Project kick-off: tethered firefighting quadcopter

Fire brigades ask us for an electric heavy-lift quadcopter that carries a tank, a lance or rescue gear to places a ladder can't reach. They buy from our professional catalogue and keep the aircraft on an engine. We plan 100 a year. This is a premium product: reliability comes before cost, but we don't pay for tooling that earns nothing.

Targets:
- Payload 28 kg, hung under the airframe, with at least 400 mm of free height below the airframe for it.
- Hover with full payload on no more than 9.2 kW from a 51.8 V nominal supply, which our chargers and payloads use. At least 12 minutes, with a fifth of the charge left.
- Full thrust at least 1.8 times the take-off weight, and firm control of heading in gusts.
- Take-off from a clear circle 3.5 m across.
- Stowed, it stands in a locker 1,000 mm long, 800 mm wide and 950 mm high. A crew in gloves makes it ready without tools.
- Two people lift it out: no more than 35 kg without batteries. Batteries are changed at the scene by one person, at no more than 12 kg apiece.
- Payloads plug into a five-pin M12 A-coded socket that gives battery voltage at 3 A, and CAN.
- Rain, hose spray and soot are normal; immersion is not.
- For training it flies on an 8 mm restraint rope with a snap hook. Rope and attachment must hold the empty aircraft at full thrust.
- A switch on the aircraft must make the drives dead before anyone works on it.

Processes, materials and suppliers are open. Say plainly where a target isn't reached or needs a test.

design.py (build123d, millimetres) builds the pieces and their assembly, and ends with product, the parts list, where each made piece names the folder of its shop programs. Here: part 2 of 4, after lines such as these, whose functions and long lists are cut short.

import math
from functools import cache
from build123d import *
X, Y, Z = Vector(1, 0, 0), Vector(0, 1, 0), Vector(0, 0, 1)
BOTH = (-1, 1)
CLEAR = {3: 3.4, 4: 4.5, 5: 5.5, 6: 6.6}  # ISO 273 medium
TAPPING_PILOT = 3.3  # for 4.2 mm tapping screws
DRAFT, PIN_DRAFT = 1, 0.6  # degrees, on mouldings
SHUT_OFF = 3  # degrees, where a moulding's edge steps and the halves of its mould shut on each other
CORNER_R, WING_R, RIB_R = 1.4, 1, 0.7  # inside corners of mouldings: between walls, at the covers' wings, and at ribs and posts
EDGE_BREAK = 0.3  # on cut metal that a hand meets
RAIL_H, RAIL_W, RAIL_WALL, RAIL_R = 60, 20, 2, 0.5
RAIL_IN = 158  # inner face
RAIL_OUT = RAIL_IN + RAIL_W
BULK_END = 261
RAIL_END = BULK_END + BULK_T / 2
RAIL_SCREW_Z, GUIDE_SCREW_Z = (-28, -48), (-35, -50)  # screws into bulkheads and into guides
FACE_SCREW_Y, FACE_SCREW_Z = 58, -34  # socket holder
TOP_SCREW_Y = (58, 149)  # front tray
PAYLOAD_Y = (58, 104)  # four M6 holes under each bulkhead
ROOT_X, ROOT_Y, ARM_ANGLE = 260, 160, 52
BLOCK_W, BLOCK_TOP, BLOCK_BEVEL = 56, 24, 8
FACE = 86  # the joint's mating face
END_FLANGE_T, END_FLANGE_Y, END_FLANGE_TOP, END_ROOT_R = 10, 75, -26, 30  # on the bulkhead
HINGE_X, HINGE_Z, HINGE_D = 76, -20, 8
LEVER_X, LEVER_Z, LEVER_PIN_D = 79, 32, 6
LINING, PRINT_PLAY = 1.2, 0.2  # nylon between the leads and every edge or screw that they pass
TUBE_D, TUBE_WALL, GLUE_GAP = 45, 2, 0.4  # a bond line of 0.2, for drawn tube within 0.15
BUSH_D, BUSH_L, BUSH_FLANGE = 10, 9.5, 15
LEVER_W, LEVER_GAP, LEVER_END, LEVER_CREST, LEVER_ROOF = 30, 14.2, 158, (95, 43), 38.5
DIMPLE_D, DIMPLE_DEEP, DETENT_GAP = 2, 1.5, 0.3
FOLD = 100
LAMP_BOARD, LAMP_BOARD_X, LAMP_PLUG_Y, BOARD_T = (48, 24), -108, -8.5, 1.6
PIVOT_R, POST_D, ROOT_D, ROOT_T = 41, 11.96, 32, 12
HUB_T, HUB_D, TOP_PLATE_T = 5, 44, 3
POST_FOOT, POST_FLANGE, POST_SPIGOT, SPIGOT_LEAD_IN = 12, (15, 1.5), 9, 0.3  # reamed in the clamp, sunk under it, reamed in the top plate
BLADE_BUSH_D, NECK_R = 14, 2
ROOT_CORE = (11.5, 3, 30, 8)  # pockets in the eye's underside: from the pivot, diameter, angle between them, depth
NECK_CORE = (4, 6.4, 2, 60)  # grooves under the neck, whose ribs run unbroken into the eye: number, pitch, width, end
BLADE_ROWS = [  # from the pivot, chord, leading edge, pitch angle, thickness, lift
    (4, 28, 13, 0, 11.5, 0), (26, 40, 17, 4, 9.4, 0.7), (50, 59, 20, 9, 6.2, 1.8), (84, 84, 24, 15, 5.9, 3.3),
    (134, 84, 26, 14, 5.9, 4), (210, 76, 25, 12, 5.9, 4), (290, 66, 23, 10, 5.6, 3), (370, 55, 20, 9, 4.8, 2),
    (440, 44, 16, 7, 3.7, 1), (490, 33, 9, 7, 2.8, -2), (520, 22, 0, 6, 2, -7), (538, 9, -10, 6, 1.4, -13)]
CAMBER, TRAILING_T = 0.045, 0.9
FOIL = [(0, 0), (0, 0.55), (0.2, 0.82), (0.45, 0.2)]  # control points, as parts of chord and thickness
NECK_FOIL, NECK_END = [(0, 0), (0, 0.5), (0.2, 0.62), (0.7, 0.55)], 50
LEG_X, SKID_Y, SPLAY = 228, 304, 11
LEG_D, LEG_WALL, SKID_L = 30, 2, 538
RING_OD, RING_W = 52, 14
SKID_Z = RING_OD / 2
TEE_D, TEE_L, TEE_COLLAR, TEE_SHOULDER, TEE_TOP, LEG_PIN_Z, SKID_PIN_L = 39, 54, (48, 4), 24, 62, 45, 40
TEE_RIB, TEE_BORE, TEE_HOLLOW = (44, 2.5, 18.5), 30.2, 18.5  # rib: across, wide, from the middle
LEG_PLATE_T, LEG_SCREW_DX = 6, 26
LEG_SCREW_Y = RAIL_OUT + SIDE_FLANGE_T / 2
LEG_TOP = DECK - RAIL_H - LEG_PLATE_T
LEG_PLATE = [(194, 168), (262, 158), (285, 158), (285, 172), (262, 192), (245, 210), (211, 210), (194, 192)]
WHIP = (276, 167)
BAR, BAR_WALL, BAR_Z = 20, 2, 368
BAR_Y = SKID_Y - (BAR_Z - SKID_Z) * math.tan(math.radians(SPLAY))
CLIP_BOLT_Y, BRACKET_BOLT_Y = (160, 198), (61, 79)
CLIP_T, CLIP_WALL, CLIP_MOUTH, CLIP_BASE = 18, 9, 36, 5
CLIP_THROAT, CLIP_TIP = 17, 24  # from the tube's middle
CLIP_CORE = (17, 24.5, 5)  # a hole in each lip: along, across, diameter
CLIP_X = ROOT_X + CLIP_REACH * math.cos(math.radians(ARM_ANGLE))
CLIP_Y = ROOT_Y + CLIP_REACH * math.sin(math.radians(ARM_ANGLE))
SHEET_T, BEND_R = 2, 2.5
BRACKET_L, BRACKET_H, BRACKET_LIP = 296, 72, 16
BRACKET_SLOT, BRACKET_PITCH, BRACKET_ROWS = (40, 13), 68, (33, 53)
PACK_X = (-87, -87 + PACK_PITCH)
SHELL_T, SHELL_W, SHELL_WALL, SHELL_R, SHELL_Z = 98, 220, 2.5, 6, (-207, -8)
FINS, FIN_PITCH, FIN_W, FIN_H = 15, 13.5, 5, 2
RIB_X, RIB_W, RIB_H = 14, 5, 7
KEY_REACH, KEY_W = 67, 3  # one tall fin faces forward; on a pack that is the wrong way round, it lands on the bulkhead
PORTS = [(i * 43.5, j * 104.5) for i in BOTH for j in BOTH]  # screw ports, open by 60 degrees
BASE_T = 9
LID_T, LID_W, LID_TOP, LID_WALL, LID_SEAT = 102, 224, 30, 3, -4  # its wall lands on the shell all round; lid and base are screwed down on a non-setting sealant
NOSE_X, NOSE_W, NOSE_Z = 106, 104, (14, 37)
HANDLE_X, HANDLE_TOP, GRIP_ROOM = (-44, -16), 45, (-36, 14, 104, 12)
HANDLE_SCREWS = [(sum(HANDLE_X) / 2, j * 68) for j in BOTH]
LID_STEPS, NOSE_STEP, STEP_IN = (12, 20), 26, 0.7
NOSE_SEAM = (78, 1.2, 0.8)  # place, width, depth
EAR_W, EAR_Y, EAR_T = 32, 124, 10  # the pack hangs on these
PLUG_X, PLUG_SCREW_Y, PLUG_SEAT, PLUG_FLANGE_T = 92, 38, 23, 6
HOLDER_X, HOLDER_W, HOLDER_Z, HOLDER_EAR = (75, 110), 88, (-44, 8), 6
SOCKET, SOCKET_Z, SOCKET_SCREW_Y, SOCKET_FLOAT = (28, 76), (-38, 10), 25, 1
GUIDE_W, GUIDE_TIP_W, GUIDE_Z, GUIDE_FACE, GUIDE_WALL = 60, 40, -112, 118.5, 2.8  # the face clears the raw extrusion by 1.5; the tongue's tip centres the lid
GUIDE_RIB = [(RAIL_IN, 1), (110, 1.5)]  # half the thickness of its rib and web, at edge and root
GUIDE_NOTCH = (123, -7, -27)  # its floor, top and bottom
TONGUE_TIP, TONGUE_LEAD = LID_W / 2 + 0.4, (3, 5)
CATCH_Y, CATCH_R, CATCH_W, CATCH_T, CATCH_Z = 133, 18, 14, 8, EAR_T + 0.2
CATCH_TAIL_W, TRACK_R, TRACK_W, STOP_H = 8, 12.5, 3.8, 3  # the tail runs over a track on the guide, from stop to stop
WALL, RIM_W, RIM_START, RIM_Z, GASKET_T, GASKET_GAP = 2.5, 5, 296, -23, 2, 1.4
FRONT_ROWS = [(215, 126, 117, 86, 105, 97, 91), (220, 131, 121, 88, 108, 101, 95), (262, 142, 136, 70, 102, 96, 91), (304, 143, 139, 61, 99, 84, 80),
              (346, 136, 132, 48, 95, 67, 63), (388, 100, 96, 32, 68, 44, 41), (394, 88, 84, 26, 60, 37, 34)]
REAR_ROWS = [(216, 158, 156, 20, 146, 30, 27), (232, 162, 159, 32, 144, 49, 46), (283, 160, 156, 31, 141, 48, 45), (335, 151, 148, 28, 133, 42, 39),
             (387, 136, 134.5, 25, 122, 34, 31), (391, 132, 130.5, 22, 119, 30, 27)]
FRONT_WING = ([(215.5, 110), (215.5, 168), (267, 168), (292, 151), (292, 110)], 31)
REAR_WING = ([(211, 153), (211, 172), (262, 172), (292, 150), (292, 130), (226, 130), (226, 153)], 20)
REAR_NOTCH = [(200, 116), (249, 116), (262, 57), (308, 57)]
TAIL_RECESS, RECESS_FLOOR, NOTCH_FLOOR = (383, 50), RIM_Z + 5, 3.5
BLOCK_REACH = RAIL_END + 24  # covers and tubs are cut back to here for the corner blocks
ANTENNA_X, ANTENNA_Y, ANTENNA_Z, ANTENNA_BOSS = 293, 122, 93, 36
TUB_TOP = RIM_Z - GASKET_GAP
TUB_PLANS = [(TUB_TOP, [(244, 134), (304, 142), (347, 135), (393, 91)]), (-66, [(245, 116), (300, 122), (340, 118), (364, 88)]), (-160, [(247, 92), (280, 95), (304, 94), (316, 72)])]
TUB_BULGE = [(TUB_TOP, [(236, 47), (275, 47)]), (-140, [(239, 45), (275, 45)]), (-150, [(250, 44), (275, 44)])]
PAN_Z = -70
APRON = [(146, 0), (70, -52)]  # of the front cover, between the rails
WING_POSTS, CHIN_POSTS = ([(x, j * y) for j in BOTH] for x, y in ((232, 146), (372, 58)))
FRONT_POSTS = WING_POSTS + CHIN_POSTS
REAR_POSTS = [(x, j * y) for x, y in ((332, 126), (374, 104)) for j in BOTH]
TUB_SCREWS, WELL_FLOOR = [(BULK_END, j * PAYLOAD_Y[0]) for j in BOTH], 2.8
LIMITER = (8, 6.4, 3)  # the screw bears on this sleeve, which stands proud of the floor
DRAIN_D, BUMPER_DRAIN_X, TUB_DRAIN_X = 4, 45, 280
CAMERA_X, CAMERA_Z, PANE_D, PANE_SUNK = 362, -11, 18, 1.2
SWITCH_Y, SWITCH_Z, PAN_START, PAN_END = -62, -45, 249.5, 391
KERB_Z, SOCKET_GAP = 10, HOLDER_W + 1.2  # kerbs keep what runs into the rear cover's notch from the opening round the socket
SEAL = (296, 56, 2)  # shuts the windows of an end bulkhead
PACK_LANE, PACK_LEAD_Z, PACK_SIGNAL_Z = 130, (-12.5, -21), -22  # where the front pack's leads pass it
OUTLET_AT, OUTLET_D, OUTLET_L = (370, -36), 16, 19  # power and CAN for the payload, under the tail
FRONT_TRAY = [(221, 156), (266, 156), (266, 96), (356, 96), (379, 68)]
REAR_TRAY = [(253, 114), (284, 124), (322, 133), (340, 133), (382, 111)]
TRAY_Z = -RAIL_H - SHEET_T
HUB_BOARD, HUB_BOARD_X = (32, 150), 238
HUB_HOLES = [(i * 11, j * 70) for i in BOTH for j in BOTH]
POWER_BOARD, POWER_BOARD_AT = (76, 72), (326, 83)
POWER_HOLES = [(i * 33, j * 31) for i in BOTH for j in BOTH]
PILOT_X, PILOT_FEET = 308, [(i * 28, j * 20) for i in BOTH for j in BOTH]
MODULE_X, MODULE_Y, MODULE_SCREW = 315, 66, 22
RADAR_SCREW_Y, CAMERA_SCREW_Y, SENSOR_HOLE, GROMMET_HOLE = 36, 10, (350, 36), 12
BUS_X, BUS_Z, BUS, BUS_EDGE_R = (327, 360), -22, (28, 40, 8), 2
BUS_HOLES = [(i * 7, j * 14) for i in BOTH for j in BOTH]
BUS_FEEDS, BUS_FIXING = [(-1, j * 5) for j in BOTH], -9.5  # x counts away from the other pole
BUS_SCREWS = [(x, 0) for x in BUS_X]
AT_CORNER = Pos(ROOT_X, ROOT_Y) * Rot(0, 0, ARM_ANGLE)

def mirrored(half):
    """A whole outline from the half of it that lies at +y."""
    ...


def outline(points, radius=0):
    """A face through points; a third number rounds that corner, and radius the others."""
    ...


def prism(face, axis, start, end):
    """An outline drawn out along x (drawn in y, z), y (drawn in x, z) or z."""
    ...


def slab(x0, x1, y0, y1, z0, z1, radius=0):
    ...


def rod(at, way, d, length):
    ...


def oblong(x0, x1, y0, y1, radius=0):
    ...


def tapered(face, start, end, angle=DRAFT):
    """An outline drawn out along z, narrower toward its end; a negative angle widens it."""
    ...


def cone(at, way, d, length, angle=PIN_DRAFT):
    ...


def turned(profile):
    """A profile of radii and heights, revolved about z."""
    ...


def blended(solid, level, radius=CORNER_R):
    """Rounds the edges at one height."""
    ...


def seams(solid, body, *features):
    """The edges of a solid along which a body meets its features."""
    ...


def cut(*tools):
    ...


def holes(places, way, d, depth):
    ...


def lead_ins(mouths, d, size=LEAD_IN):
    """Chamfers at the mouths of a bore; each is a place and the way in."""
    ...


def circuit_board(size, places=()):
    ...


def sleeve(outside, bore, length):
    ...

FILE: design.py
def make_top_plate():
    with BuildPart() as part:
        with BuildSketch():
            SlotCenterToCenter(2 * PIVOT_R, ROOT_D)
            SlotOverall(48, 14, mode=Mode.SUBTRACT)
            with Locations(*[(i * PIVOT_R, 0) for i in BOTH]):
                Circle(POST_SPIGOT / 2, mode=Mode.SUBTRACT)
        extrude(amount=TOP_PLATE_T)
        lead_ins([((i * PIVOT_R, 0, 0), Z) for i in BOTH], POST_SPIGOT, SPIGOT_LEAD_IN)
    return part.part


def camber_point(row, part_of_chord):
    x, chord, lead, angle, _, lift = row
    y = lead - part_of_chord * chord
    return Vector(x, y, lift + y * math.tan(math.radians(angle)) + 4 * CAMBER * chord * part_of_chord * (1 - part_of_chord) * min(angle / 6, 1))


def foil(row):
    return NECK_FOIL if row[0] <= NECK_END else FOIL


def aerofoil(row):
    """Two curves about the camber line, from a round nose to a blunt trailing edge."""
    heights = [(place, part * row[4]) for place, part in foil(row)] + [(1, TRAILING_T / 2)]
    upper, lower = (Edge.make_bezier(*(camber_point(row, place) + Z * side * high for place, high in heights)) for side in (1, -1))
    return Wire([upper, Edge.make_line(upper @ 1, lower @ 1), lower])


def blade_cores():
    """What is cored out of eye and neck from below."""
    low, (ring, pocket, step, deep), (grooves, pitch, wide, end) = -ROOT_T / 2, ROOT_CORE, NECK_CORE
    with BuildSketch(mode=Mode.PRIVATE) as plan:
        for y in ((k - (grooves - 1) / 2) * pitch for k in range(grooves)):
            start = math.sqrt(ring ** 2 - y ** 2)
            with Locations(((start + end) / 2, y)):
                SlotCenterToCenter(end - start, wide)
    pockets = [cone((ring, 0, low), Z, pocket, deep, DRAFT).rotate(Axis.Z, angle) for angle in range(90, 271, step)]
    return [*pockets, *(tapered(groove, low, low + deep) for groove in plan.faces())]


@cache
def make_blade_ccw():
    """The two of a rotor are a pair, matched on a knife edge to 50 g mm."""
    r, half, tall = ROOT_D / 2, ROOT_T / 2, ROOT_T / 2 + NECK_R + 1
    wing = Solid.make_loft([aerofoil(row) for row in BLADE_ROWS])
    with BuildPart() as part:
        with BuildSketch(Plane.XZ):
            with BuildLine():
                rim = ThreePointArc((0.7 - r, -tall), (-r, 0.2), (0.7 - r, tall))
                Polyline(rim @ 1, (0, tall), (0, -tall), rim @ 0)
            make_face()
        eye = revolve(axis=Axis.Z)
        add(wing)
        fillet(seams(part.part, eye, wing), NECK_R)
        cut(*(turned([(0, j * half), (r, j * half), (2 * r, j * tall), (0, j * tall)]).rotate(Axis.Z, 180) for j in BOTH))  # seats for the slip washers
        cut(prism(outline([(-r - 1, -half), (0.4 - r, -half), (0.3 - r, 0.1), (0.4 - r, half), (-r - 1, half)]), "y", -r, r))  # land for the gate
        cut(*blade_cores())
        holes([(0, 0, -half)], Z, BLADE_BUSH_D, ROOT_T)
    return part.part


def make_blade_cw():
    with BuildPart() as part:
        add(mirror(make_blade_ccw(), Plane.XZ, mode=Mode.PRIVATE))
    return part.part


# ---------------------------------------------------------------- landing gear

LEG_L = (LEG_TOP - SKID_Z) / math.cos(math.radians(SPLAY))


def make_leg():
    with BuildPart() as part:
        with BuildSketch(Plane.XY.offset(TEE_SHOULDER)):
            Circle(LEG_D / 2)
            Circle(LEG_D / 2 - LEG_WALL, mode=Mode.SUBTRACT)
        extrude(amount=LEG_L)
        split(bisect_by=Plane((0, 0, LEG_L), z_dir=(0, math.sin(math.radians(SPLAY)), math.cos(math.radians(SPLAY)))), keep=Keep.BOTTOM)
        holes([(-LEG_D, 0, LEG_PIN_Z)], X, 4, 2 * LEG_D)
    return part.part


def make_leg_plate():
    """Also shuts the cable room of the corner block; the tapped hole takes a whip in front and drains at the rear."""
    with BuildPart() as part:
        add(prism(outline(LEG_PLATE, 3), "z", 0, LEG_PLATE_T))
        holes([(LEG_X + i * LEG_SCREW_DX, LEG_SCREW_Y, 0) for i in BOTH], Z, CLEAR[6], LEG_PLATE_T)
        holes([(*WHIP, 0)], Z, 6, LEG_PLATE_T)
    return part.part


def crossbar(bolts):
    """Long in x, coped at both ends to the splayed legs."""
    with BuildPart() as part:
        with BuildSketch(Plane.YZ):
            Rectangle(BAR, BAR)
            Rectangle(BAR - 2 * BAR_WALL, BAR - 2 * BAR_WALL, mode=Mode.SUBTRACT)
        extrude(amount=BAR_Y, both=True)
        for j in BOTH:
            up = Vector(-j * math.sin(math.radians(SPLAY)), 0, math.cos(math.radians(SPLAY)))
            holes([X * j * BAR_Y - up * BAR], up, LEG_D, 2 * BAR)
        holes([(j * y, -BAR, 0) for j in BOTH for y in bolts], Y, CLEAR[4], 2 * BAR)
    return part.part


def make_front_crossbar():
    return crossbar(CLIP_BOLT_Y + BRACKET_BOLT_Y)


def make_rear_crossbar():
    return crossbar(CLIP_BOLT_Y)


def make_skid():
    with BuildPart() as part:
        with BuildSketch(Plane.YZ):
            Circle(LEG_D / 2)
            Circle(LEG_D / 2 - LEG_WALL, mode=Mode.SUBTRACT)
        extrude(amount=SKID_L / 2, both=True)
        holes([(i * LEG_X, -LEG_D, 0) for i in BOTH], Y, 5, 2 * LEG_D)
    return part.part


def tee_bores():
    """Those of the skid from each side, and that of the stem."""
    return [*(cone((0, 0, 0), X * i, TEE_BORE, TEE_L / 2, -PIN_DRAFT) for i in BOTH), cone((0, 0, TEE_TOP), -Z, TEE_HOLLOW, TEE_TOP)]


def make_skid_tee():
    (collar, wide), (rib, thick, place), end, r, stem = TEE_COLLAR, TEE_RIB, TEE_L / 2, TEE_D / 2, LEG_D / 2 - LEG_WALL - 0.15
    with BuildPart() as part:
        barrel = [(r, place - thick / 2), (rib / 2, place - thick / 4), (rib / 2, place + thick / 4), (r, place + thick / 2), (r, end - wide), (collar / 2, end - wide + 0.5, 1), (collar / 2, end, 1.5), (0, end)]
        add(turned(mirrored(barrel)).rotate(Axis.Y, 90))
        shoulder = [(stem, TEE_SHOULDER - 3.5), (LEG_D / 2 + 1, TEE_SHOULDER - 3), (LEG_D / 2 + 1, TEE_SHOULDER - 0.1), (stem, TEE_SHOULDER)]
        add(turned([(0, 0), (stem, 0), *shoulder, (stem, TEE_TOP - 1), (stem - 1, TEE_TOP), (0, TEE_TOP)]))
        cut(*tee_bores())
        holes([(-LEG_D, 0, LEG_PIN_Z)], X, 4, 2 * LEG_D)
        holes([(0, -TEE_D, 0)], Y, 5, 2 * TEE_D)
    return part.part


def make_foot_ring():
    """Stretched on: its bore is 1.2 under the tube."""
    r, half = LEG_D / 2 - 0.6, RING_W / 2
    with BuildPart() as part:
        add(turned([(r, -half, 0.8), (RING_OD / 2, -half, 4), (RING_OD / 2, half, 4), (r, half, 0.8)]))
    return part.part


CLIP_FOOT = LEG_X + BAR / 2 - CLIP_X


def make_stowage_clip():
    """Polyurethane of 74 Shore D. The folded arm snaps in here, and pulls out with 40 N or more; its middle is the origin."""
    r, half, lip = TUBE_D / 2, CLIP_T / 2, CLIP_MOUTH / 2
    with BuildPart() as part:
        with BuildSketch():
            Circle(r + CLIP_WALL)
            add(outline(mirrored([(0, r + CLIP_WALL - 1), (CLIP_TIP, r + CLIP_WALL - 1, 2)])), rotation=ARM_ANGLE)
            add(outline(mirrored([(0, lip), (CLIP_THROAT, lip), (CLIP_TIP + 1, lip + 5), (40, lip + 5)])), rotation=ARM_ANGLE, mode=Mode.SUBTRACT)
            add(outline([(CLIP_FOOT, CLIP_BOLT_Y[0] - CLIP_Y - 8), (CLIP_FOOT + CLIP_BASE, CLIP_BOLT_Y[0] - CLIP_Y - 8), (CLIP_FOOT + CLIP_BASE, CLIP_BOLT_Y[1] - CLIP_Y + 8), (CLIP_FOOT, CLIP_BOLT_Y[1] - CLIP_Y + 8)], 1))
            add([outline([(CLIP_FOOT + 1, y), (x, y), (x, y + CLIP_BASE), (CLIP_FOOT + 1, y + CLIP_BASE)]) for x, y in ((-5, -26.5), (-20, -10))])
        extrude(amount=half, both=True)
        flare = half * math.tan(math.radians(FOLD - 90))
        cut(turned([(0, -half), (r + 0.3 + flare, -half), (r + 0.3, 0), (r + 0.3 + flare, half), (0, half)]))
        along, across, core = CLIP_CORE
        cut(*(cone((along, i * across, j * half), Z * -j, core, half).rotate(Axis.Z, ARM_ANGLE) for i, j in QUARTERS))
        holes([(CLIP_FOOT, y - CLIP_Y, 0) for y in CLIP_BOLT_Y], X, CLEAR[4], CLIP_BASE)
    return part.part


def bracket_flat(height):
    with BuildSketch() as flat:
        add(outline([(-BRACKET_L / 2, 0, 4), (BRACKET_L / 2, 0, 4), (BRACKET_L / 2, height), (-BRACKET_L / 2, height)]))
        with Locations(*[((k - 1.5) * BRACKET_PITCH, y) for k in range(4) for y in BRACKET_ROWS]):
            RectangleRounded(*BRACKET_SLOT, 3, mode=Mode.SUBTRACT)
        with Locations(*[(j * y, BAR / 2) for j in BOTH for y in BRACKET_BOLT_Y]):
            Circle(CLEAR[4] / 2, mode=Mode.SUBTRACT)
    return flat.sketch


def make_slotted_bracket():
    """For a lance or another fitting; none is fitted."""
    start, t = BRACKET_H - SHEET_T - BEND_R, SHEET_T
    with BuildPart() as part:
        add(prism(bracket_flat(start), "z", 0, t))
        rims = [edge for face in part.faces().filter_by(Axis.Z) for edge in face.edges()]
        chamfer([edge for edge in rims if not edge.is_closed and edge.center().Y < start - 1], EDGE_BREAK)
        lip = [(start - 1, 0), (BRACKET_H, 0, BEND_R + t), (BRACKET_H, BRACKET_LIP), (BRACKET_H - t, BRACKET_LIP), (BRACKET_H - t, t, BEND_R), (start - 1, t)]
        add(prism(outline(lip), "x", -BRACKET_L / 2, BRACKET_L / 2))
        chamfer(part.faces().sort_by(Axis.Z)[-1].edges(), EDGE_BREAK)
    return part.part


# ---------------------------------------------------------------- packs

def shell_section():
    with BuildSketch() as section:
        RectangleRounded(SHELL_T, SHELL_W, SHELL_R)
        with Locations(*[(0, (k - (FINS - 1) / 2) * FIN_PITCH) for k in range(FINS)]):
            RectangleRounded(SHELL_T + 2 * FIN_H, FIN_W, 1)
        with Locations(*[(i * RIB_X, 0) for i in BOTH]):
            RectangleRounded(RIB_W, SHELL_W + 2 * RIB_H, 1)
        Rectangle(SHELL_T - 2 * SHELL_WALL, SHELL_W - 2 * SHELL_WALL - 14, mode=Mode.SUBTRACT)
        Rectangle(SHELL_T - 2 * SHELL_WALL - 14, SHELL_W - 2 * SHELL_WALL, mode=Mode.SUBTRACT)
        add(oblong(-KEY_REACH, 1 - SHELL_T / 2, -KEY_W / 2, KEY_W / 2, 1))
        with Locations(*PORTS):
            Circle(TAPPING_PILOT / 2, mode=Mode.SUBTRACT)
        add([outline([(x, y), *((x - math.copysign(4.5, x), y + j * 2.6) for j in BOTH)]) for x, y in PORTS], mode=Mode.SUBTRACT)
    return section.sketch


def make_pack_shell():
    with BuildPart() as part:
        add(prism(shell_section(), "z", *SHELL_Z))
    return part.part


def make_pack_base():
    top, x, y = SHELL_Z[0], SHELL_T / 2 + FIN_H, SHELL_W / 2
    with BuildPart() as part:
        add(slab(-x, x, -y, y, top - BASE_T, top, SHELL_R))
        chamfer(part.faces().sort_by(Axis.Z)[0].edges(), 2)
        nose = outline([(y - 3, top - BASE_T), (y + 2, top - BASE_T), (y + RIB_H, top), (y - 3, top)])  # leads each rib in between the guides
        add(and_mirrored([prism(nose, "x", i * RIB_X - RIB_W / 2, i * RIB_X + RIB_W / 2) for i in BOTH]))
        cut(*(slab(i * 20 - 18, i * 20 + 18, k * 49 - 22, k * 49 + 22, top - BASE_T + 3, top, 3) for i in BOTH for k in (-1.5, -0.5, 0.5, 1.5)))
        holes([(px, py, top) for px, py in PORTS], -Z, CLEAR[4], BASE_T)
        holes([(px, py, top - 4) for px, py in PORTS], -Z, 8.6, BASE_T)
    return part.part


def lid_plan(inset=0):
    return oblong(inset - LID_T / 2, LID_T / 2 - inset, inset - LID_W / 2, LID_W / 2 - inset, 8 - inset)


def nose_plan(inset=0, start=0):
    return outline(mirrored([(start, NOSE_W / 2 - inset), (NOSE_X - inset, NOSE_W / 2 - inset, 6 - inset)]))


def lid_body(wall):
    """The box and its nose, from the parting at z = 0 up; with a wall, the room inside."""
    low, (_, crest), ramp = SHELL_Z[1] - 1 if wall else 0, NOSE_Z, GRIP_ROOM[1] + 2
    box = tapered(lid_plan(wall), low, LID_TOP - wall) if wall else tapered(lid_plan(2 * STEP_IN), LID_STEPS[1], LID_TOP)
    box = box.chamfer(3 - wall / 3, None, box.faces().sort_by(Axis.Z)[-1].edges())
    side = [(ramp + wall, low), (ramp + wall, LID_TOP - 1 - wall), (34 + wall / 3, crest - wall, 8 - wall), (NOSE_X - 4, crest - wall, 4), (NOSE_X + 1, crest - 5 - 1.4 * wall), (NOSE_X + 1, low)]
    flanks, roof = tapered(nose_plan(wall or STEP_IN), low, crest), prism(outline(side), "y", -NOSE_W, NOSE_W)
    nose = flanks & roof
    if wall:
        return box.fuse(nose.fillet(CORNER_R, seams(nose, flanks, roof).filter_by(lambda edge: edge.center().Z > LID_TOP - wall)))
    x, wide, deep = NOSE_SEAM
    steps = [tapered(lid_plan(), 0, LID_STEPS[0]), tapered(lid_plan(STEP_IN), *LID_STEPS), tapered(nose_plan(0, ramp), 0, NOSE_STEP)]
    ears = tapered(oblong(-EAR_W / 2, EAR_W / 2, -EAR_Y, EAR_Y, 3), 0, EAR_T)
    body = box.fuse(nose.cut(slab(x, x + wide, -NOSE_W, NOSE_W, crest - deep, crest)), *steps, ears)
    return body.fillet(CORNER_R, seams(body, steps[0], ears))


def lid_wells(wall=0):
    """The room for the fingers and the wells for the screws; with a wall, what surrounds them."""
    x0, x1, wide, floor = GRIP_ROOM
    grip = tapered(oblong(x0 - wall, x1 + wall, -wide / 2 - wall, wide / 2 + wall, 6 + wall), floor - wall, NOSE_Z[1], -DRAFT)
    return [blended(grip, floor - wall, CORNER_R + wall), *(cone((x, y, LID_SEAT - 2 * wall), Z, 8.4 + 1.5 * wall, 50, -PIN_DRAFT) for x, y in PORTS)]


def lid_room():
    """The room inside the lid, less its wells and the plug's posts."""
    hollow, (grip, *wells), posts = lid_body(LID_WALL), lid_wells(LID_WALL), [cone((PLUG_X, j * PLUG_SCREW_Y, PLUG_SEAT), Z, 7, 20, -DRAFT) for j in BOTH]
    room = hollow.cut(grip, *wells, *posts)
    room = room.fillet(CORNER_R, seams(room, hollow, grip))
    return room.fillet(RIB_R, seams(room, hollow, *wells, *posts).filter_by(lambda edge: edge.center().Z > 0))


def under_nose():
    return tapered(oblong(LID_T / 2 + 1.5, NOSE_X + 1, -NOSE_W / 2 - 1, NOSE_W / 2 + 1), NOSE_Z[0], -1, -SHUT_OFF)


def make_pack_lid():
    y, low = LID_W / 2, SHELL_Z[1]
    with BuildPart() as part:
        add([lid_body(0), tapered(lid_plan(), 0, low)])
        cut(lid_room())
        cut(*lid_wells(), under_nose())
        cut(*(blended(tapered(oblong(3 - EAR_W / 2, EAR_W / 2 - 3, j * (y + 0.5), j * (EAR_Y - 3), 2), 0, EAR_T - 3), EAR_T - 3) for j in BOTH))
        holes([(px, py, low) for px, py in PORTS], Z, CLEAR[4], 5)
        holes([(px, py, LID_TOP) for px, py in HANDLE_SCREWS], -Z, CLEAR[4], LID_WALL)
        holes([(PLUG_X, j * PLUG_SCREW_Y, PLUG_SEAT) for j in BOTH], Z, CLEAR[3], NOSE_Z[1] - PLUG_SEAT)
    return part.part


def make_pack_handle():
    (x0, x1), span = HANDLE_X, GRIP_ROOM[2] / 2
    with BuildPart() as part:
        add(prism(outline([(-98, LID_TOP), (-98, LID_TOP + 1), (-66, HANDLE_TOP, 20), (66, HANDLE_TOP, 20), (98, LID_TOP + 1), (98, LID_TOP)]), "x", x0, x1))
        chamfer(part.edges().filter_by(lambda e: e.center().Z > LID_TOP + 2 and e.bounding_box().size.X < 1), 0.8)
        cut(prism(outline([(-span - 3, LID_TOP), (-span, LID_TOP + 3), (span, LID_TOP + 3), (span + 3, LID_TOP)]), "x", x0, x1))
        cut(*(slab(x0 + 3, x1 - 3, j * 1.5, j * (span + 8), LID_TOP, HANDLE_TOP - 3.5, 3) for j in BOTH))
        holes([(x, y, LID_TOP) for x, y in HANDLE_SCREWS], Z, TAPPING_PILOT, 11)
    return part.part


def make_plug_shield():
    """Shuts the lid under its nose and all round the plug; it is bedded in sealant."""
    x, half, under, (thick, wide) = LID_T / 2, NOSE_W / 2 - LID_WALL - 0.6, NOSE_Z[0], (size / 2 + PRINT_PLAY for size in PLUG)
    with BuildPart() as part:
        add(prism(outline([(x - LID_WALL, SHELL_Z[1]), (x, SHELL_Z[1]), (x, under - WALL), (x + 5, under - WALL), (x + 5, under), (x - LID_WALL, under)]), "y", -half, half))
        add(prism(nose_plan(0.5, x + 1.5 + PRINT_PLAY), "z", under - WALL, under))
        cut(slab(PLUG_X - thick, PLUG_X + thick, -wide, wide, 0, under, 2))
    return part.part


def guide_body(wall):
    """Drawn with the rail's face down and turned upright; with a wall, the room inside."""
    half, tip, tongue, deep = GUIDE_W / 2 - wall, GUIDE_TIP_W / 2 - wall, RIB_X - RIB_W / 2 - 0.3 - wall, RAIL_IN - GUIDE_FACE - wall
    top, low = 1 - 1.2 * wall, GUIDE_Z + wall
    crest, (ends, corner) = RAIL_IN - TONGUE_TIP - wall, (2.2, 2.5) if wall else (1, 0)
    box = tapered(outline([(-half, top), (half, top), (half, -RAIL_H), (tip, low, 4), (-tip, low, 4), (-half, -RAIL_H)], corner), 0, deep)
    ridge = tapered(outline([(3 - tongue, top - ends), (tongue - 3, top - ends), (tongue, -8), (tongue, low + ends), (-tongue, low + ends), (-tongue, -8)], corner), deep - 0.1, crest)
    if wall:
        body = blended(box, deep).fuse(blended(ridge, crest))
    else:
        body = box.fuse(ridge)
        body = body.fillet(CORNER_R, seams(body, box, ridge).filter_by(Axis.X, reverse=True))
    (back, down), y = TONGUE_LEAD, TONGUE_TIP + wall
    lead_in = prism(outline([(y - back, -2 * down - wall), (y + back, -wall), (y + back, down), (y - back, down)]), "x", -GUIDE_W, GUIDE_W)
    return (Plane.XZ.offset(-RAIL_IN) * body).cut(lead_in)


def guide_room():
    """The room inside the guide, less its rib, the posts for the screws and the web between them."""
    hollow, posts = guide_body(GUIDE_WALL), [cone((0, RAIL_IN, z), -Y, 9, 50, -PIN_DRAFT) for z in GUIDE_SCREW_Z]
    rib = Pos(0, 0, GUIDE_SCREW_Z[1]) * prism(outline(mirrored(GUIDE_RIB)), "x", -GUIDE_W, GUIDE_W)
    web = prism(outline([(half, y) for y, half in mirrored(GUIDE_RIB)]), "z", *sorted(GUIDE_SCREW_Z))
    room = hollow.cut(rib, web, *posts)
    roots = ShapeList([*seams(room, hollow, rib, web, *posts), *seams(room, rib, posts[1]), *seams(room, web, *posts)])
    return room.fillet(RIB_R, roots.filter_by(lambda edge: edge.center().Y < RAIL_IN - 1))


def behind_guide():
    """What is cut from its back: the slope under the rail, and the notch for the leads."""
    knee, floor, top, low = GUIDE_FACE + 8, *GUIDE_NOTCH
    flare = (RAIL_IN - floor) * math.tan(math.radians(SHUT_OFF))
    slope = [(RAIL_IN, -RAIL_H), (knee, GUIDE_Z - 1), (knee, 2 * GUIDE_Z), (RAIL_IN, 2 * GUIDE_Z)]
    notch = [(floor, top, 3), (RAIL_IN, top + flare), (RAIL_IN, low - flare), (floor, low, 3)]
    return [prism(outline(side), "x", -GUIDE_W, GUIDE_W) for side in (slope, notch)]


def guide_wells():
    return [cone((0, RAIL_IN - 16, z), -Y, 5, 35, -PIN_DRAFT) for z in GUIDE_SCREW_Z]


def catch_track():
    """A quarter of a ring, with a stop and a dimple at each end."""
    half, top, foot = CATCH_TAIL_W / 2, CATCH_Z - DETENT_GAP, TRACK_W / 2 + 0.2
    ring = turned([(TRACK_R - foot, 0), (TRACK_R + foot, 0), (TRACK_R + TRACK_W / 2, top + STOP_H), (TRACK_R - TRACK_W / 2, top + STOP_H)])
    track = ring & tapered(oblong(-CATCH_R, half + 3, -half - 3, CATCH_R), 0, top + STOP_H)
    return Pos(0, CATCH_Y) * track.cut(slab(-CATCH_R, half, -half, CATCH_R, top, top + STOP_H), *(rod(at, -Z, DIMPLE_D, DIMPLE_DEEP) for at in ((0, TRACK_R, top), (-TRACK_R, 0, top))))


def make_pack_guide():
    """Its tongue runs between the ribs of the pack; the notches carry the leads of the front pack."""
    with BuildPart() as part:
        add(guide_body(0))
        cut(guide_room())
        cut(slab(-GUIDE_W, GUIDE_W, 0, RAIL_IN, 0, 5), *guide_wells())
        cut(*behind_guide())
        add([cone((0, CATCH_Y, 0), Z, 12, CATCH_Z, DRAFT), catch_track()])
        holes([(0, CATCH_Y, CATCH_Z)], -Z, 5, 10)
        holes([(0, RAIL_IN, z) for z in GUIDE_SCREW_Z], -Y, TAPPING_PILOT, 13)
    return part.part


def make_pack_catch():
    """A quarter turn frees the pack; a ball in its tail clicks in at both stops, and lets go at 8 N."""
    side = [(CATCH_W / 2, 3 - CATCH_R), (CATCH_W / 2, 3), (CATCH_TAIL_W / 2, 7), (CATCH_TAIL_W / 2, CATCH_R - 1)]
    with BuildPart() as part:
        add(prism(outline([(0, -CATCH_R - 0.5), *side, *((-x, y) for x, y in reversed(side))], 2), "z", 0, CATCH_T))
        holes([(0, 0, 0)], Z, 5.3, CATCH_T)
        holes([(0, TRACK_R, 0)], Z, TAPPING_PILOT, CATCH_T)  # the plunger forms its own thread, which keeps it from turning
    return part.part


def make_socket_holder():
    """The socket drops in with its leads on, and floats on two shoulder screws, so that the plug centres it."""
    (x0, x1), (z0, z1), half, (thick, wide) = HOLDER_X, HOLDER_Z, HOLDER_W / 2, (size / 2 + SOCKET_FLOAT for size in SOCKET)
    screws, (shoulder, length, *_, head, _) = [(PLUG_X, j * SOCKET_SCREW_Y, z0) for j in BOTH], SOCKET_SCREW
    with BuildPart() as part:
        add(slab(x0, x1, -half, half, z0, z1, 3))
        add(prism(outline([(-FACE_SCREW_Y - 9, z0), (FACE_SCREW_Y + 9, z0), (FACE_SCREW_Y + 9, FACE_SCREW_Z + 9), (-FACE_SCREW_Y - 9, FACE_SCREW_Z + 9)], 4), "x", x0, x0 + HOLDER_EAR))
        cut(slab(PLUG_X - thick, PLUG_X + thick, -wide, wide, SOCKET_Z[0], z1, 2))
        cut(prism(outline([(PLUG_X - 8, -34, 3), (PLUG_X + 8, -34, 3), (PLUG_X + 8, z1), (PLUG_X - 8, z1)]), "y", -half, half))
        holes([(x0, j * FACE_SCREW_Y, FACE_SCREW_Z) for j in BOTH], X, CLEAR[5], HOLDER_EAR)
        holes(screws, Z, shoulder + 2 * SOCKET_FLOAT, length)
        holes(screws, Z, head + 3 * SOCKET_FLOAT, 0.3)
    return part.part


# ---------------------------------------------------------------- covers; all are drawn toward +x, and the front ones are turned round

def cover_section(row, wall, low, lean):
    x, rim, side, side_z, top, top_z, middle_z = row
    foot = rim + (rim - side) * (RIM_Z - low) / (side_z - RIM_Z)
    half = [(foot - wall, low), (side - wall, side_z - wall / 2, 8), (top - wall / 2, top_z - wall, 10), (TAIL_RECESS[1] + 3, top_z - wall, 6), (TAIL_RECESS[1] - 6, middle_z - wall, 6)]
    section = Plane.YZ.offset(x + lean * wall) * outline([*half, *((-p[0], *p[1:]) for p in reversed(half))])
    return section.outer_wire().rotate(Axis((x, 0, RIM_Z), Y), lean * DRAFT)

def cover_body(rows, low, wall=0, creases=()):
    """Smooth between its bevelled ends; with a wall, the room inside. The creases at the rows listed are rounded."""
    wires = [cover_section(row, wall, low - 3 - wall, (k < 2) - (k >= len(rows) - 2)) for k, row in enumerate(rows)]
    body = Solid.make_loft(wires[1:-1]).fuse(Solid.make_loft(wires[:2]), Solid.make_loft(wires[-2:]))
    sharp = [edge for edge in body.edges() for k in creases if edge.center().Z > low and wires[k].distance_to(edge @ 0.5) < 0.01]
    return body.fillet(CORNER_R, sharp) if sharp else body


def rim(rows, inset):
    """A cover's outline at its rim, from where the frame ends."""
    band = cover_body(rows, RIM_Z, inset) & slab(RIM_START, 400, -200, 200, RIM_Z - 1, RIM_Z)
    return Pos(0, 0, -RIM_Z) * max(band.faces(), key=lambda face: face.bounding_box().min.Z)


def and_mirrored(solids):
    return [*solids, *(solid.mirror(Plane.XZ) for solid in solids)]


def frame_plans(back):
    """Where the arm, the corner block's wall, its flange and the bulkhead pass."""
    half = BLOCK_W / 2 + 0.6
    return (AT_CORNER * oblong(2, FACE, -half, half), oblong(RAIL_END - 3, BLOCK_REACH, 118, 174), oblong(RAIL_END - 3, RAIL_END + END_FLANGE_T + 7, END_FLANGE_Y - 1, 190),
            oblong(back, RAIL_END + 0.5, -RAIL_OUT, RAIL_OUT))


def under_cover(back):
    """The room that the frame takes, open downward."""
    arm, wall, _, bulkhead = frame_plans(back)
    arm = tapered(arm, BLOCK_TOP + 0.6, -RAIL_H, -SHUT_OFF)
    arm = arm.chamfer(BLOCK_BEVEL, None, arm.faces().sort_by(Axis.Z)[-1].edges().sort_by(SortBy.LENGTH)[2:])
    return [*and_mirrored([arm, tapered(wall, 0, -RAIL_H, -SHUT_OFF)]), tapered(bulkhead, 0, -RAIL_H, -SHUT_OFF), tapered(oblong(RAIL_END - 2, 400, -180, 180), RIM_Z, -RAIL_H, -SHUT_OFF)]


def over_pan():
    """The same room, open upward."""
    *corner, bulkhead = (tapered(plan, -RAIL_H - under, 0, -DRAFT) for plan, under in zip(frame_plans(230), (LEG_PLATE_T + 1, LEG_PLATE_T + 1, 0.5, 0.5)))
    return [*and_mirrored(corner), bulkhead]


def over_tub():
    """The tub's rim goes down in one step under bulkhead and corner blocks."""
    return tapered(oblong(200, BLOCK_REACH, -200, 200), -RAIL_H - 0.5, 0, -SHUT_OFF)


def wings(wing, low, wall=0):
    plan, top = wing
    solid = tapered(Face(outline(plan, 5.5).outer_wire().offset_2d(-wall)) if wall else outline(plan, 5.5), low - 2 - wall / 2, top - wall)
    return and_mirrored([solid.fillet(3.5 - wall, solid.faces().sort_by(Axis.Z)[-1].edges())])


def wing_roots(body, hood, sides, rows, low):
    """Where the wings meet the hood beyond its bevelled end."""
    return seams(body, hood, *sides).filter_by(lambda edge: edge.center().X > rows[1][0] + 5 and edge.center().Z > low)


def antenna_bosses(wall=0):
    r = ANTENNA_BOSS / 2 - wall
    return and_mirrored([Pos(ANTENNA_X, ANTENNA_Y) * turned([(0, 10), (r, 10), (r - 0.9, ANTENNA_Z - wall, 3 - wall), (0, ANTENNA_Z - wall)])])


def with_posts(room, places, seat):
    """The room inside a cover, less its hollow posts for threaded inserts."""
    posts = [cone((x, y, seat), Z, 9, 80, -PIN_DRAFT).cut(cone((x, y, seat), Z, 4.8, 80)) for x, y in places]
    left = room.cut(*posts)
    return left.fillet(RIB_R, seams(left, room, *posts))


def front_body(wall=0):
    low = APRON[1][1]
    hood, sides, bosses = cover_body(FRONT_ROWS, low, wall, (0, 1, -1) if wall else ()), wings(FRONT_WING, low, wall), antenna_bosses(wall)
    body = hood.fuse(*sides, *bosses)
    if wall:
        return body
    body = body.fillet(CORNER_R, seams(body, hood, *bosses))
    return body.fillet(WING_R, wing_roots(body, hood, sides, FRONT_ROWS, low))


def window_seat():
    face = FRONT_ROWS[-1][0]
    return rod((face - PANE_SUNK, 0, CAMERA_Z), X, PANE_D, 40).fuse(rod((face - 4, 0, CAMERA_Z), X, PANE_D - 3, 4))


def under_front_cover():
    """All that lies below its edge."""
    back, ((wide, top), (narrow, low)) = FRONT_ROWS[0][0], APRON
    apron = prism(outline([(-RAIL_OUT, top), (-wide, top), (-narrow, low, 8), (narrow, low, 8), (wide, top), (RAIL_OUT, top), (RAIL_OUT + 5, low - 9), (-RAIL_OUT - 5, low - 9)]), "x", back - 30, back + 7)
    return [*under_cover(back + 6), apron]


def make_front_cover():
    with BuildPart() as part:
        add(front_body())
        cut(with_posts(front_body(WALL), FRONT_POSTS, SHEET_T))
        cut(*under_front_cover(), window_seat())
        holes([(x, y, SHEET_T) for x, y in FRONT_POSTS], Z, 5, 9)
        holes([(ANTENNA_X, j * ANTENNA_Y, ANTENNA_Z) for j in BOTH], -Z, CLEAR[6], WALL)
    return part.part


def rear_body(wall=0):
    x, y = TAIL_RECESS
    recess = tapered(outline(mirrored([(x - wall, y - 6 + wall / 2, 2 + wall), (x + 12 - wall, y + 6 + wall / 2)])), RECESS_FLOOR - wall, 60, -DRAFT)
    notch = tapered(outline(mirrored([(x + wall, y + wall, 5 * (k > 0)) for k, (x, y) in enumerate(REAR_NOTCH)])), NOTCH_FLOOR - wall, 60, -DRAFT)
    hood, sides = cover_body(REAR_ROWS, RIM_Z, wall, (0, 1, -2, -1) if wall else ()), wings(REAR_WING, RIM_Z, wall)
    if wall:
        recess = blended(recess, RECESS_FLOOR - wall, RIB_R)
        room = hood.cut(notch, recess)
        return room.fillet(CORNER_R, [*seams(room, hood, notch).sort_by(Axis.Z)[1:], *seams(room, hood, recess)]).fuse(*sides)
    kerbs = and_mirrored([tapered(oblong(REAR_NOTCH[1][0], REAR_NOTCH[-1][0] + 1, SOCKET_GAP / 2, SOCKET_GAP / 2 + WALL), NOTCH_FLOOR, KERB_Z)])
    notch = blended(notch, NOTCH_FLOOR).cut(*kerbs)
    notch = notch.fillet(RIB_R, notch.edges().filter_by(Axis.X).filter_by(lambda edge: abs(abs(edge.center().Y) - SOCKET_GAP / 2 - WALL) < 0.01))
    body = hood.cut(notch, blended(recess, RECESS_FLOOR)).fuse(*sides)
    return body.fillet(WING_R, wing_roots(body, hood, sides, REAR_ROWS, RIM_Z))


def under_rear_cover():
    return under_cover(REAR_NOTCH[0][0])


def rear_openings():
    """In the notch's floor, for the pack and the socket."""
    (x, y), half, low = REAR_NOTCH[1], SOCKET_GAP / 2, NOTCH_FLOOR - WALL - 1
    return [slab(200, x - 1, 1 - y, y - 1, low, 5, 4), slab(200, PACK_X[1] + HOLDER_X[1] + 0.6, -half, half, low, 5)]


def make_rear_cover():
    with BuildPart() as part:
        add(rear_body())
        cut(with_posts(rear_body(WALL), REAR_POSTS, 0))
        cut(*under_rear_cover())
        cut(*rear_openings())
        holes([(x, y, 0) for x, y in REAR_POSTS], Z, 5, 9)
    return part.part


def tub_body(plans, wall=0):
    """Flat facets between plans that are given from the top down."""
    wires = []
    for k, (z, plan) in enumerate(plans):
        inset = [(x + (wall if n == 0 else -1.2 * wall * (n >= len(plan) - 2)), y - 1.1 * wall) for n, (x, y) in enumerate(plan)]
        wires.append(Pos(0, 0, z + wall * (k == len(plans) - 1)) * outline(mirrored(inset), 8 - wall).outer_wire())
    return Solid.make_loft(wires, ruled=True)


def nose_body():
    tub, bulge, flange = tub_body(TUB_PLANS), tub_body(TUB_BULGE), prism(rim(FRONT_ROWS, 0), "z", TUB_TOP - WALL, TUB_TOP)
    body = tub.fuse(bulge, flange)
    return body.fillet(CORNER_R, seams(body, tub, bulge, flange).filter_by(lambda edge: edge.center().Z < TUB_TOP - WALL + 0.1))


def tub_wells(wall=0):
    """For the screws into the bulkhead and into the cover; with a wall, what surrounds them."""
    return [cone((x, y, seat - WELL_FLOOR * (not wall)), -Z, d + 1.8 * wall, 110, -PIN_DRAFT) for places, seat, d in ((TUB_SCREWS, -RAIL_H, 11.5), (CHIN_POSTS, 0, 8.5)) for x, y in places]


def make_nose_tub():
    room, wells = blended(tub_body(TUB_PLANS, WALL), TUB_PLANS[-1][0] + WALL), tub_wells(WALL)
    with BuildPart() as part:
        add(nose_body())
        cut(room, blended(tub_body(TUB_BULGE, WALL), TUB_BULGE[1][0]), over_tub())
        within = tub_body(TUB_PLANS, 1).fuse(slab(RIM_START, 400, -100, 100, TUB_TOP, 0))
        add([well & within for well in wells])
        fillet(seams(part, room, *wells), RIB_R)
        cut(*tub_wells())
        holes([(x, y, -RAIL_H) for x, y in TUB_SCREWS], -Z, LIMITER[0] - 0.1, WELL_FLOOR)
        holes([(x, y, 0) for x, y in CHIN_POSTS], -Z, CLEAR[4], WELL_FLOOR)
        holes([(TUB_DRAIN_X, 0, TUB_PLANS[-1][0])], Z, DRAIN_D, WALL)
    return part.part


def make_rear_pan():
    plans = [(TUB_TOP, [(PAN_START, 152), (290, 158), (338, 150), (PAN_END, 134)]), (PAN_Z + 8, [(PAN_START, 146), (290, 148), (338, 142), (PAN_END, 122)]), (PAN_Z, [(PAN_START, 138), (290, 140), (336, 136), (PAN_END - 7, 116)])]
    with BuildPart() as part:
        add(tub_body(plans))
        cut(tub_body(plans, WALL).cut(prism(rim(REAR_ROWS, 0).cut(rim(REAR_ROWS, RIM_W)), "z", TUB_TOP - WALL, TUB_TOP)), *over_pan())
        add([rod((x, y, PAN_Z + 1), Z, 11, TRAY_Z - PAN_Z - 1) for x, y in REAR_POSTS])
        holes([(x, y, PAN_Z) for x, y in REAR_POSTS], Z, CLEAR[4], 10)
        holes([(PAN_END, SWITCH_Y, SWITCH_Z)], -X, 16.2, 6)
        holes([(TUB_DRAIN_X, 0, PAN_Z)], Z, DRAIN_D, WALL)
        holes([(*OUTLET_AT, PAN_Z)], Z, OUTLET_D + 0.2, WALL)
    return part.part


def gasket(rows):
    with BuildPart() as part:
        add(prism(rim(rows, 0.3), "z", 0, GASKET_T))
        cut(prism(rim(rows, RIM_W), "z", 0, GASKET_T))
    return part.part


def make_front_gasket():
    """Foam, 2 mm, squeezed to 1.4. It sheds spray at the seam; what creeps in round the arms finds coated boards, and drains from the tubs."""
    return gasket(FRONT_ROWS)


def make_rear_gasket():
    return gasket(REAR_ROWS)


def make_front_seal():
    with BuildPart() as part:
        add(case(SEAL))
    return part.part


def make_rear_seal():
    """It stretches over the lugs and closes round the leads."""
    upper, lower = PACK_LEAD_Z
    with BuildPart() as part:
        add(case(SEAL))
        with BuildSketch():
            with Locations((PACK_LANE, (upper + lower + RAIL_H) / 2)):
                SlotCenterToCenter(upper - lower, 8, rotation=90)
            with Locations((-PACK_LANE, PACK_SIGNAL_Z + RAIL_H / 2)):
                Circle(1.5)
        extrude(amount=SEAL[2], mode=Mode.SUBTRACT)
    return part.part


def front_tray_holes():
    """By diameter."""
    return {CLEAR[4]: [(BULK_END, j * y) for j in BOTH for y in TOP_SCREW_Y] + FRONT_POSTS + [(PILOT_X + x, y) for x, y in PILOT_FEET],
            CLEAR[3]: [(MODULE_X + i * MODULE_SCREW, j * MODULE_Y) for i in BOTH for j in BOTH] + [(x, j * y) for x, y in ((PILOT_X, RADAR_SCREW_Y), (CAMERA_X, CAMERA_SCREW_Y)) for j in BOTH],
            4.2: [(HUB_BOARD_X + x, y) for x, y in HUB_HOLES], GROMMET_HOLE: mirrored([SENSOR_HOLE])}


def rear_tray_holes():
    return {CLEAR[6]: [(BULK_END, j * y) for j in BOTH for y in PAYLOAD_Y], CLEAR[4]: REAR_POSTS + BUS_SCREWS, 4.2: [(POWER_BOARD_AT[0] + x, POWER_BOARD_AT[1] + y) for x, y in POWER_HOLES]}


def tray(plan, drilled):
    with BuildPart() as part:
        with BuildSketch():
            add(outline(mirrored(plan), 3))
            for d, places in drilled.items():
                with Locations(*places):
                    Circle(d / 2, mode=Mode.SUBTRACT)
        extrude(amount=SHEET_T)
    return part.part


def make_front_tray():
    return tray(FRONT_TRAY, front_tray_holes())


def make_rear_tray():
    (x, y), half = OUTLET_AT, OUTLET_D / 2 + 1
    with BuildPart() as part:
        add(tray(REAR_TRAY, rear_tray_holes()))
        cut(slab(x - half, PAN_END, y - half, y + half, 0, SHEET_T, 5))
    return part.part


def make_busbar():
    """Tapped, so that the lugs are clamped by metal alone. Bars and lugs are varnished once they are tight."""
    long, wide, thick = BUS
    with BuildPart() as part:
        add(prism(oblong(-wide / 2, wide / 2, -thick, 0, BUS_EDGE_R), "x", -long / 2, long / 2))
        holes([(x, y, 0) for x, y in BUS_HOLES], -Z, 6, thick)
        holes([(x, y, 0) for x, y in BUS_FEEDS], -Z, 4, thick)
        holes([(BUS_FIXING, 0, 0)], -Z, CLEAR[4], thick)
    return part.part


def make_busbar_carrier():
    seat, middle, x0, x1 = BUS_Z - BUS[2], sum(BUS_X) / 2, BUS_X[0] - BUS[0] / 2, BUS_X[1] + BUS[0] / 2
    posts, between = [bar + i * BUS_FIXING for bar, i in zip(BUS_X, BOTH)], (BUS_X[1] - BUS_X[0] - BUS[0]) / 2 - PRINT_PLAY
    with BuildPart() as part:
        add(slab(x0, x1, -25, 25, -RAIL_H, -RAIL_H + 3, 4))
        add([slab(x0, x1, j * 7.5, j * 10.5, -RAIL_H, seat) for j in BOTH])
        add([rod((x, 0, -RAIL_H), Z, 11, RAIL_H + seat) for x in posts])
        add([rod((x, y, -RAIL_H), Z, 12.5, 14) for x, y in BUS_SCREWS])
        add(slab(middle - between, middle + between, -25, 25, -RAIL_H, BUS_Z + 14))  # barrier between the poles, which also keeps the bars from turning
        holes([(x, 0, seat) for x in posts], -Z, TAPPING_PILOT, 12)
        holes([(x, y, -RAIL_H) for x, y in BUS_SCREWS], Z, TAPPING_PILOT, 12)
    return part.part


def make_power_board():
    feeds = [(x - POWER_BOARD_AT[0], y - POWER_BOARD_AT[1] + j * FEED_PITCH / 2, 0) for x, y in (POWER_PORTS["plus"], POWER_PORTS["minus"]) for j in BOTH]
    with BuildPart() as part:
        add(circuit_board(POWER_BOARD, POWER_HOLES))
        holes(feeds, Z, 1.6, BOARD_T)
    return part.part


def make_hub_board():
    return circuit_board(HUB_BOARD, HUB_HOLES)


# ---------------------------------------------------------------- bought: fasteners and bearings

CAP_HEAD = {3: (5.5, 3, 2.5), 4: (7, 4, 3), 5: (8.5, 5, 4), 6: (10, 6, 5)}  # ISO 4762: across, high, key
LOW_HEAD = {5: (8.5, 3.5, 3)}  # DIN 7984; a blade's neck swings over these heads
BUTTON_HEAD = {3: (5.7, 1.65, 2), 4: (7.6, 2.2, 2.5), 5: (9.5, 2.75, 3), 6: (10.5, 3.3, 4)}  # ISO 7380
PAN_HEAD = {4.2: (8, 3.5)}
LOCK_NUT = {4: (7, 3.2, 5), 5: (8, 4.7, 6.2), 6: (10, 5.2, 7)}  # ISO 10511: flats, hexagon, whole height
THIN_NUT = (10, 3)  # ISO 4035 M6
LOCK_WASHER = (11.8, 6.8, 1.6)  # DIN 127 B M6, pressed flat
WASHER = {4: (9, 4.3, 0.8), 5: (10, 5.3, 1), 6: (12, 6.4, 1.6)}  # ISO 7089
# Shoulder screws: shoulder and its length, thread and its length, neck, head and its height
CATCH_SCREW, LEVER_SCREW, HINGE_SCREW = (5, 10, 4, 8, 2, 9, 4), (LEVER_PIN_D, LEVER_W, 5, 9.5, 2.4, 10, 4.5), (HINGE_D, 55, 6, 11, 2.6, 13, 5.5)
SOCKET_SCREW = (5, SOCKET_Z[0] - HOLDER_Z[0], 4, 8, 2, 9, 4)
PLUNGER_L, PLUNGER_BALL, PLUNGER_STROKE, PLUNGER_GAP = 9, 2.5, 0.8, 0.45
LUGS = {1: (8, 0.8, 16, 3.2, 1.6, 5), 6: (10, 1.7, 23, 5.5, 3.8, 8), 16: (12, 2, 30, 7.5, 5.5, 11)}  # by mm2: palm and its thickness, length, barrel, its bore and length
BUFFER_D, BUFFER_H = 10, 10  # on four, the flight controller swings at 12 Hz sideways and 25 Hz upright, well under the blades' 60 to 113 Hz
BLADE_SPRING = (25, 12.2, 0.7, 1.6)  # DIN 2093: outside, bore, thickness, free height
CATCH_RING = (5, 2.5)  # O-ring, squeezed by a fifth, whose friction keeps the catch set


def hexagon(flats, start, end):
    return prism(outline([(flats / 3 ** 0.5 * math.cos(k * math.pi / 3), flats / 3 ** 0.5 * math.sin(k * math.pi / 3)) for k in range(6)]), "z", start, end)


def shank(size, length):
    tip = 0.12 * size
    return [(0, -length), (size / 2 - tip, -length), (size / 2, tip - length), (size / 2, 0)]


def cap_screw(size, length, heads=CAP_HEAD):
    d, h, key = heads[size]
    with BuildPart() as part:
        add(turned([*shank(size, length), (d / 2, 0), (d / 2, 0.9 * h), (0.45 * d, h), (0, h)]))
        cut(hexagon(key, 0.45 * h, h))
    return part.part


def button_screw(size, length):
    d, h, key = BUTTON_HEAD[size]
    with BuildPart() as part:
        add(turned([*shank(size, length), (d / 2, 0), (d / 2, 0.15 * h), (0.42 * d, 0.62 * h, h), (0.25 * d, h), (0, h)]))
        cut(hexagon(key, 0.35 * h, h))
    return part.part


def set_screw(size, length):
    with BuildPart() as part:
        add(turned([*shank(size, length), (0, 0)]))
        cut(hexagon(size / 2, -0.4 * size, 0))
    return part.part


def o_ring(bore, cord):
    with BuildPart() as part:
        Torus((bore + cord) / 2, cord / 2)
    return part.part


def tapping_screw(size, length):
    d, h = PAN_HEAD[size]
    with BuildPart() as part:
        add(turned([(0, -length), (size / 10, -length), (size / 2, 0.8 * size - length), (size / 2, 0), (d / 2, 0), (d / 2, 0.55 * h), (0.33 * d, h), (0, h)]))
        cut(*(slab(-a, a, -b, b, h / 2, h) for a, b in ((d / 4, d / 16), (d / 16, d / 4))))
    return part.part


def nut(size, flats, high, collar=0):
    with BuildPart() as part:
        add(hexagon(flats, 0, high))
        add(turned([(0, 0), (flats / 2, 0), (0.6 * flats, 0.08 * flats), (0.6 * flats, high - 0.08 * flats), (flats / 2, high), (0, high)]), mode=Mode.INTERSECT)
        if collar:
            add(turned([(0, high), (0.47 * flats, high), (0.4 * flats, collar), (0, collar)]))
        holes([(0, 0, 0)], Z, size, 2 * high)
    return part.part


def dowel(d, length):
    with BuildPart() as part:
        add(turned([(0, 0), (0.4 * d, 0), (d / 2, d / 10), (d / 2, length - d / 10), (0.4 * d, length), (0, length)]))
    return part.part


def insert(size, length):
    with BuildPart() as part:
        add(rod((0, 0, 0), -Z, size + 1, length))
        holes([(0, 0, 0)], -Z, size, length)
    return part.part


def shoulder_screw(d, length, size, thread, neck, head, high):
    with BuildPart() as part:
        add(turned([*shank(size, thread)[:3], (size / 2, -neck), (0.38 * size, -neck), (0.38 * size, 0), (d / 2, 0), (d / 2, length), (head / 2, length), (head / 2, length + 0.9 * high), (0.46 * head, length + high), (0, length + high)]))
        cut(hexagon(d / 2, length + 0.45 * high, length + high))
    return part.part


def spring_pin(d, length):
    with BuildPart() as part:
        add(turned([(0.3 * d, 0), (0.4 * d, 0), (d / 2, -d / 5), (d / 2, d / 5 - length), (0.4 * d, -length), (0.3 * d, -length)]))
        cut(slab(-0.06 * d, 0.06 * d, -d, 0, -length, 0))
    return part.part


def disc_spring(d, bore, thick, high):
    with BuildPart() as part:
        add(turned([(d / 2, 0), (d / 2, thick), (bore / 2, high), (bore / 2, high - thick)]))
    return part.part


def wave_washer(d, bore, thick, high):
    turns, wave = [math.radians(10 * k) for k in range(36)], (high - thick) / 2
    rims = [Edge.make_spline([(r * math.cos(a), r * math.sin(a), wave + wave * math.cos(3 * a)) for a in turns], periodic=True) for r in (bore / 2, d / 2)]
    with BuildPart() as part:
        extrude(Face.make_surface_from_curves(*rims), amount=thick, dir=Z)
    return part.part


def lock_washer(d, bore, thick):
    with BuildPart() as part:
        add(sleeve(d, bore, thick))
        with Locations(Location((d / 2, 0, thick / 2), (30, 0, 0))):
            Box(d / 2, 0.4, 4 * thick, mode=Mode.SUBTRACT)
    return part.part


def make_grommet():
    r, rim, bore, flange = GROMMET_HOLE / 2, 8, 4, 2
    with BuildPart() as part:
        add(turned([(bore, -flange, 0.4), (rim, -flange, 0.8), (rim, 0, 0.8), (r, 0), (r, SHEET_T), (rim, SHEET_T, 0.8), (rim, SHEET_T + flange, 0.8), (bore, SHEET_T + flange, 0.4)]))
    return part.part


def make_hinge_bush():
    r, low = HINGE_D / 2, 1 - BUSH_L
    with BuildPart() as part:
        add(turned([(r, low), (BUSH_D / 2 - 0.2, low), (BUSH_D / 2, low + 0.6), (BUSH_D / 2, 0), (BUSH_FLANGE / 2, 0), (BUSH_FLANGE / 2, 1), (r, 1, 0.9)]))
    return part.part


def make_plunger_body():
    with BuildPart() as part:
        add(turned([*shank(4, PLUNGER_L), (1.25, 0), (1.25, -0.15), (1.3, -0.15), (1.3, -5.5), (0, -5.5)]))
        cut(slab(-3, 3, -0.3, 0.3, -PLUNGER_L, 0.7 - PLUNGER_L))
    return part.part


def make_plunger_ball():
    with BuildPart() as part:
        with Locations((0, 0, PLUNGER_STROKE - PLUNGER_BALL / 2)):
            Sphere(PLUNGER_BALL / 2)
    return part.part


def make_tube_plug():
    r, bore = LEG_D / 2, LEG_D / 2 - LEG_WALL
    ribs = [p for z in (-2.8, -5.6, -8.4, -11.2) for p in ((bore - 1.2, z + 0.9), (bore, z + 0.9), (bore, z), (bore - 1.2, z))]
    with BuildPart() as part:
        add(turned([(0, 0), (0, 4), (r, 4, 1.6), (r, 0), (bore - 1.2, 0), *ribs, (bore - 1.2, -13), (bore - 2.8, -13), (bore - 2.8, 0)]))
    return part.part


def make_pillar():
    with BuildPart() as part:
        add([hexagon(7, 0, RAIL_H), turned([(r, RAIL_H - z) for r, z in [*shank(4, 8), (0, 0)]])])
        holes([(0, 0, 0)], Z, 4, 13)
    return part.part


def make_buffer_plate():
    with BuildPart() as part:
        add(turned([*shank(4, 10), (BUFFER_D / 2 - 0.3, 0), (BUFFER_D / 2 - 0.3, 1), (0, 1)]))
    return part.part


def make_buffer_rubber():
    with BuildPart() as part:
        add(rod((0, 0, 1), Z, BUFFER_D, BUFFER_H - 2))
    return part.part


def ring_lug(section, size):
    wide, thick, length, tube, bore, barrel = LUGS[section]
    flat, end = WASHER[size][0] / 2, length - wide / 2
    with BuildPart() as part:
        add([rod((0, 0, 0), Z, wide, thick), slab(0, flat, -wide / 2, wide / 2, 0, thick)])
        with BuildSketch(Plane.YZ.offset(flat)):
            with Locations((0, thick / 2)):
                RectangleRounded(wide, thick, 0.2 * thick)
        with BuildSketch(Plane.YZ.offset(end - barrel)):
            with Locations((0, tube / 2)):
                RectangleRounded(tube, tube, tube / 2 - 0.02)
        loft()
        add(rod((end - barrel, 0, tube / 2), X, tube, barrel))
        holes([(end, 0, tube / 2)], -X, bore, barrel)
        holes([(0, 0, 0)], Z, WASHER[size][1], thick)
    return part.part


HOOK_WIRE, HOOK_EYE, HOOK_BOW, HOOK_HIGH, HOOK_RIVET, HOOK_TIP = 7, 8.5, 14, 45.5, 11.3, 38.5  # DIN 5299 C 70 x 7


def make_snap_hook():
    w, turn = HOOK_WIRE, 180 + 2 * math.degrees(math.atan2(HOOK_BOW - HOOK_EYE, HOOK_HIGH - 5))
    with BuildPart() as part:
        with BuildLine(Plane.XZ):
            Line((HOOK_EYE, HOOK_TIP), (HOOK_EYE, HOOK_HIGH))
            bow = CenterArc((HOOK_EYE - HOOK_BOW, HOOK_HIGH), HOOK_BOW, 0, turn)
            eye = CenterArc((0, 5), HOOK_EYE, turn, 360 - turn)
            Line(bow @ 1, eye @ 0)
            Line(eye @ 1, (HOOK_EYE, HOOK_RIVET + w / 2))
        with BuildSketch(Plane((HOOK_EYE, 0, HOOK_RIVET + w / 2))):
            Circle(w / 2)
        sweep()
        with Locations(*[(HOOK_EYE, j * 0.68 * w, z) for j in BOTH for z in (HOOK_RIVET + w / 4, HOOK_TIP - w / 10)]):
            Box(2 * w, w, 2 * w, mode=Mode.SUBTRACT)
        with Locations((HOOK_EYE - 0.83 * w, 0, HOOK_TIP + 0.45 * w)):
            Box(2 * w, w, 0.44 * w, mode=Mode.SUBTRACT)
        holes([(HOOK_EYE, -w, HOOK_RIVET)], Y, 0.35 * w + 0.1, 2 * w)
    return part.part


def make_hook_gate():
    w = HOOK_WIRE
    with BuildPart() as part:
        add(rod((HOOK_EYE, 0, HOOK_RIVET - w / 2), Z, w, HOOK_TIP - HOOK_RIVET + 1.34 * w))
        cut(*(slab(0, 2 * HOOK_EYE, -w / 5, w / 5, z0, z1) for z0, z1 in ((0, HOOK_RIVET + 0.78 * w), (HOOK_TIP - 0.15 * w, 2 * HOOK_TIP))))
        add([rod((HOOK_EYE, -0.45 * w, z), Y, d * w, 0.9 * w) for z, d in ((HOOK_RIVET, 0.35), (HOOK_TIP + 0.45 * w, 0.3))])
    return part.part


# ---------------------------------------------------------------- bought: drives, packs and avionics

TOOTH_W, COIL, COIL_R = 3.4, (6.6, 31), (39, 52)
BMS = (34, 46, 45, 31)  # from and to along the pack, half width, top
PLUG, PLUG_Z, PLUG_BLADES = (20, 66), (-2, 33), (-18, 0, 18)
PILOT, PILOT_BASE = (42, 52, 24), (68, 52, 3)
MODULE = (56, 40, 18)
RADAR, RADAR_Z = (24, 100), (-104, -18)
CAMERA, CAMERA_LENS = (22, 28, 22), (14, 12)
ANTENNA, WHIP_ROD = (30, 43), (8, 185)
SWITCH_PANEL, SWITCH_TRAVEL, SWITCH_TABS, SWITCH_ROW = 3, 2.5, 33, 2.5  # one row of tabs for each pack's stop loop
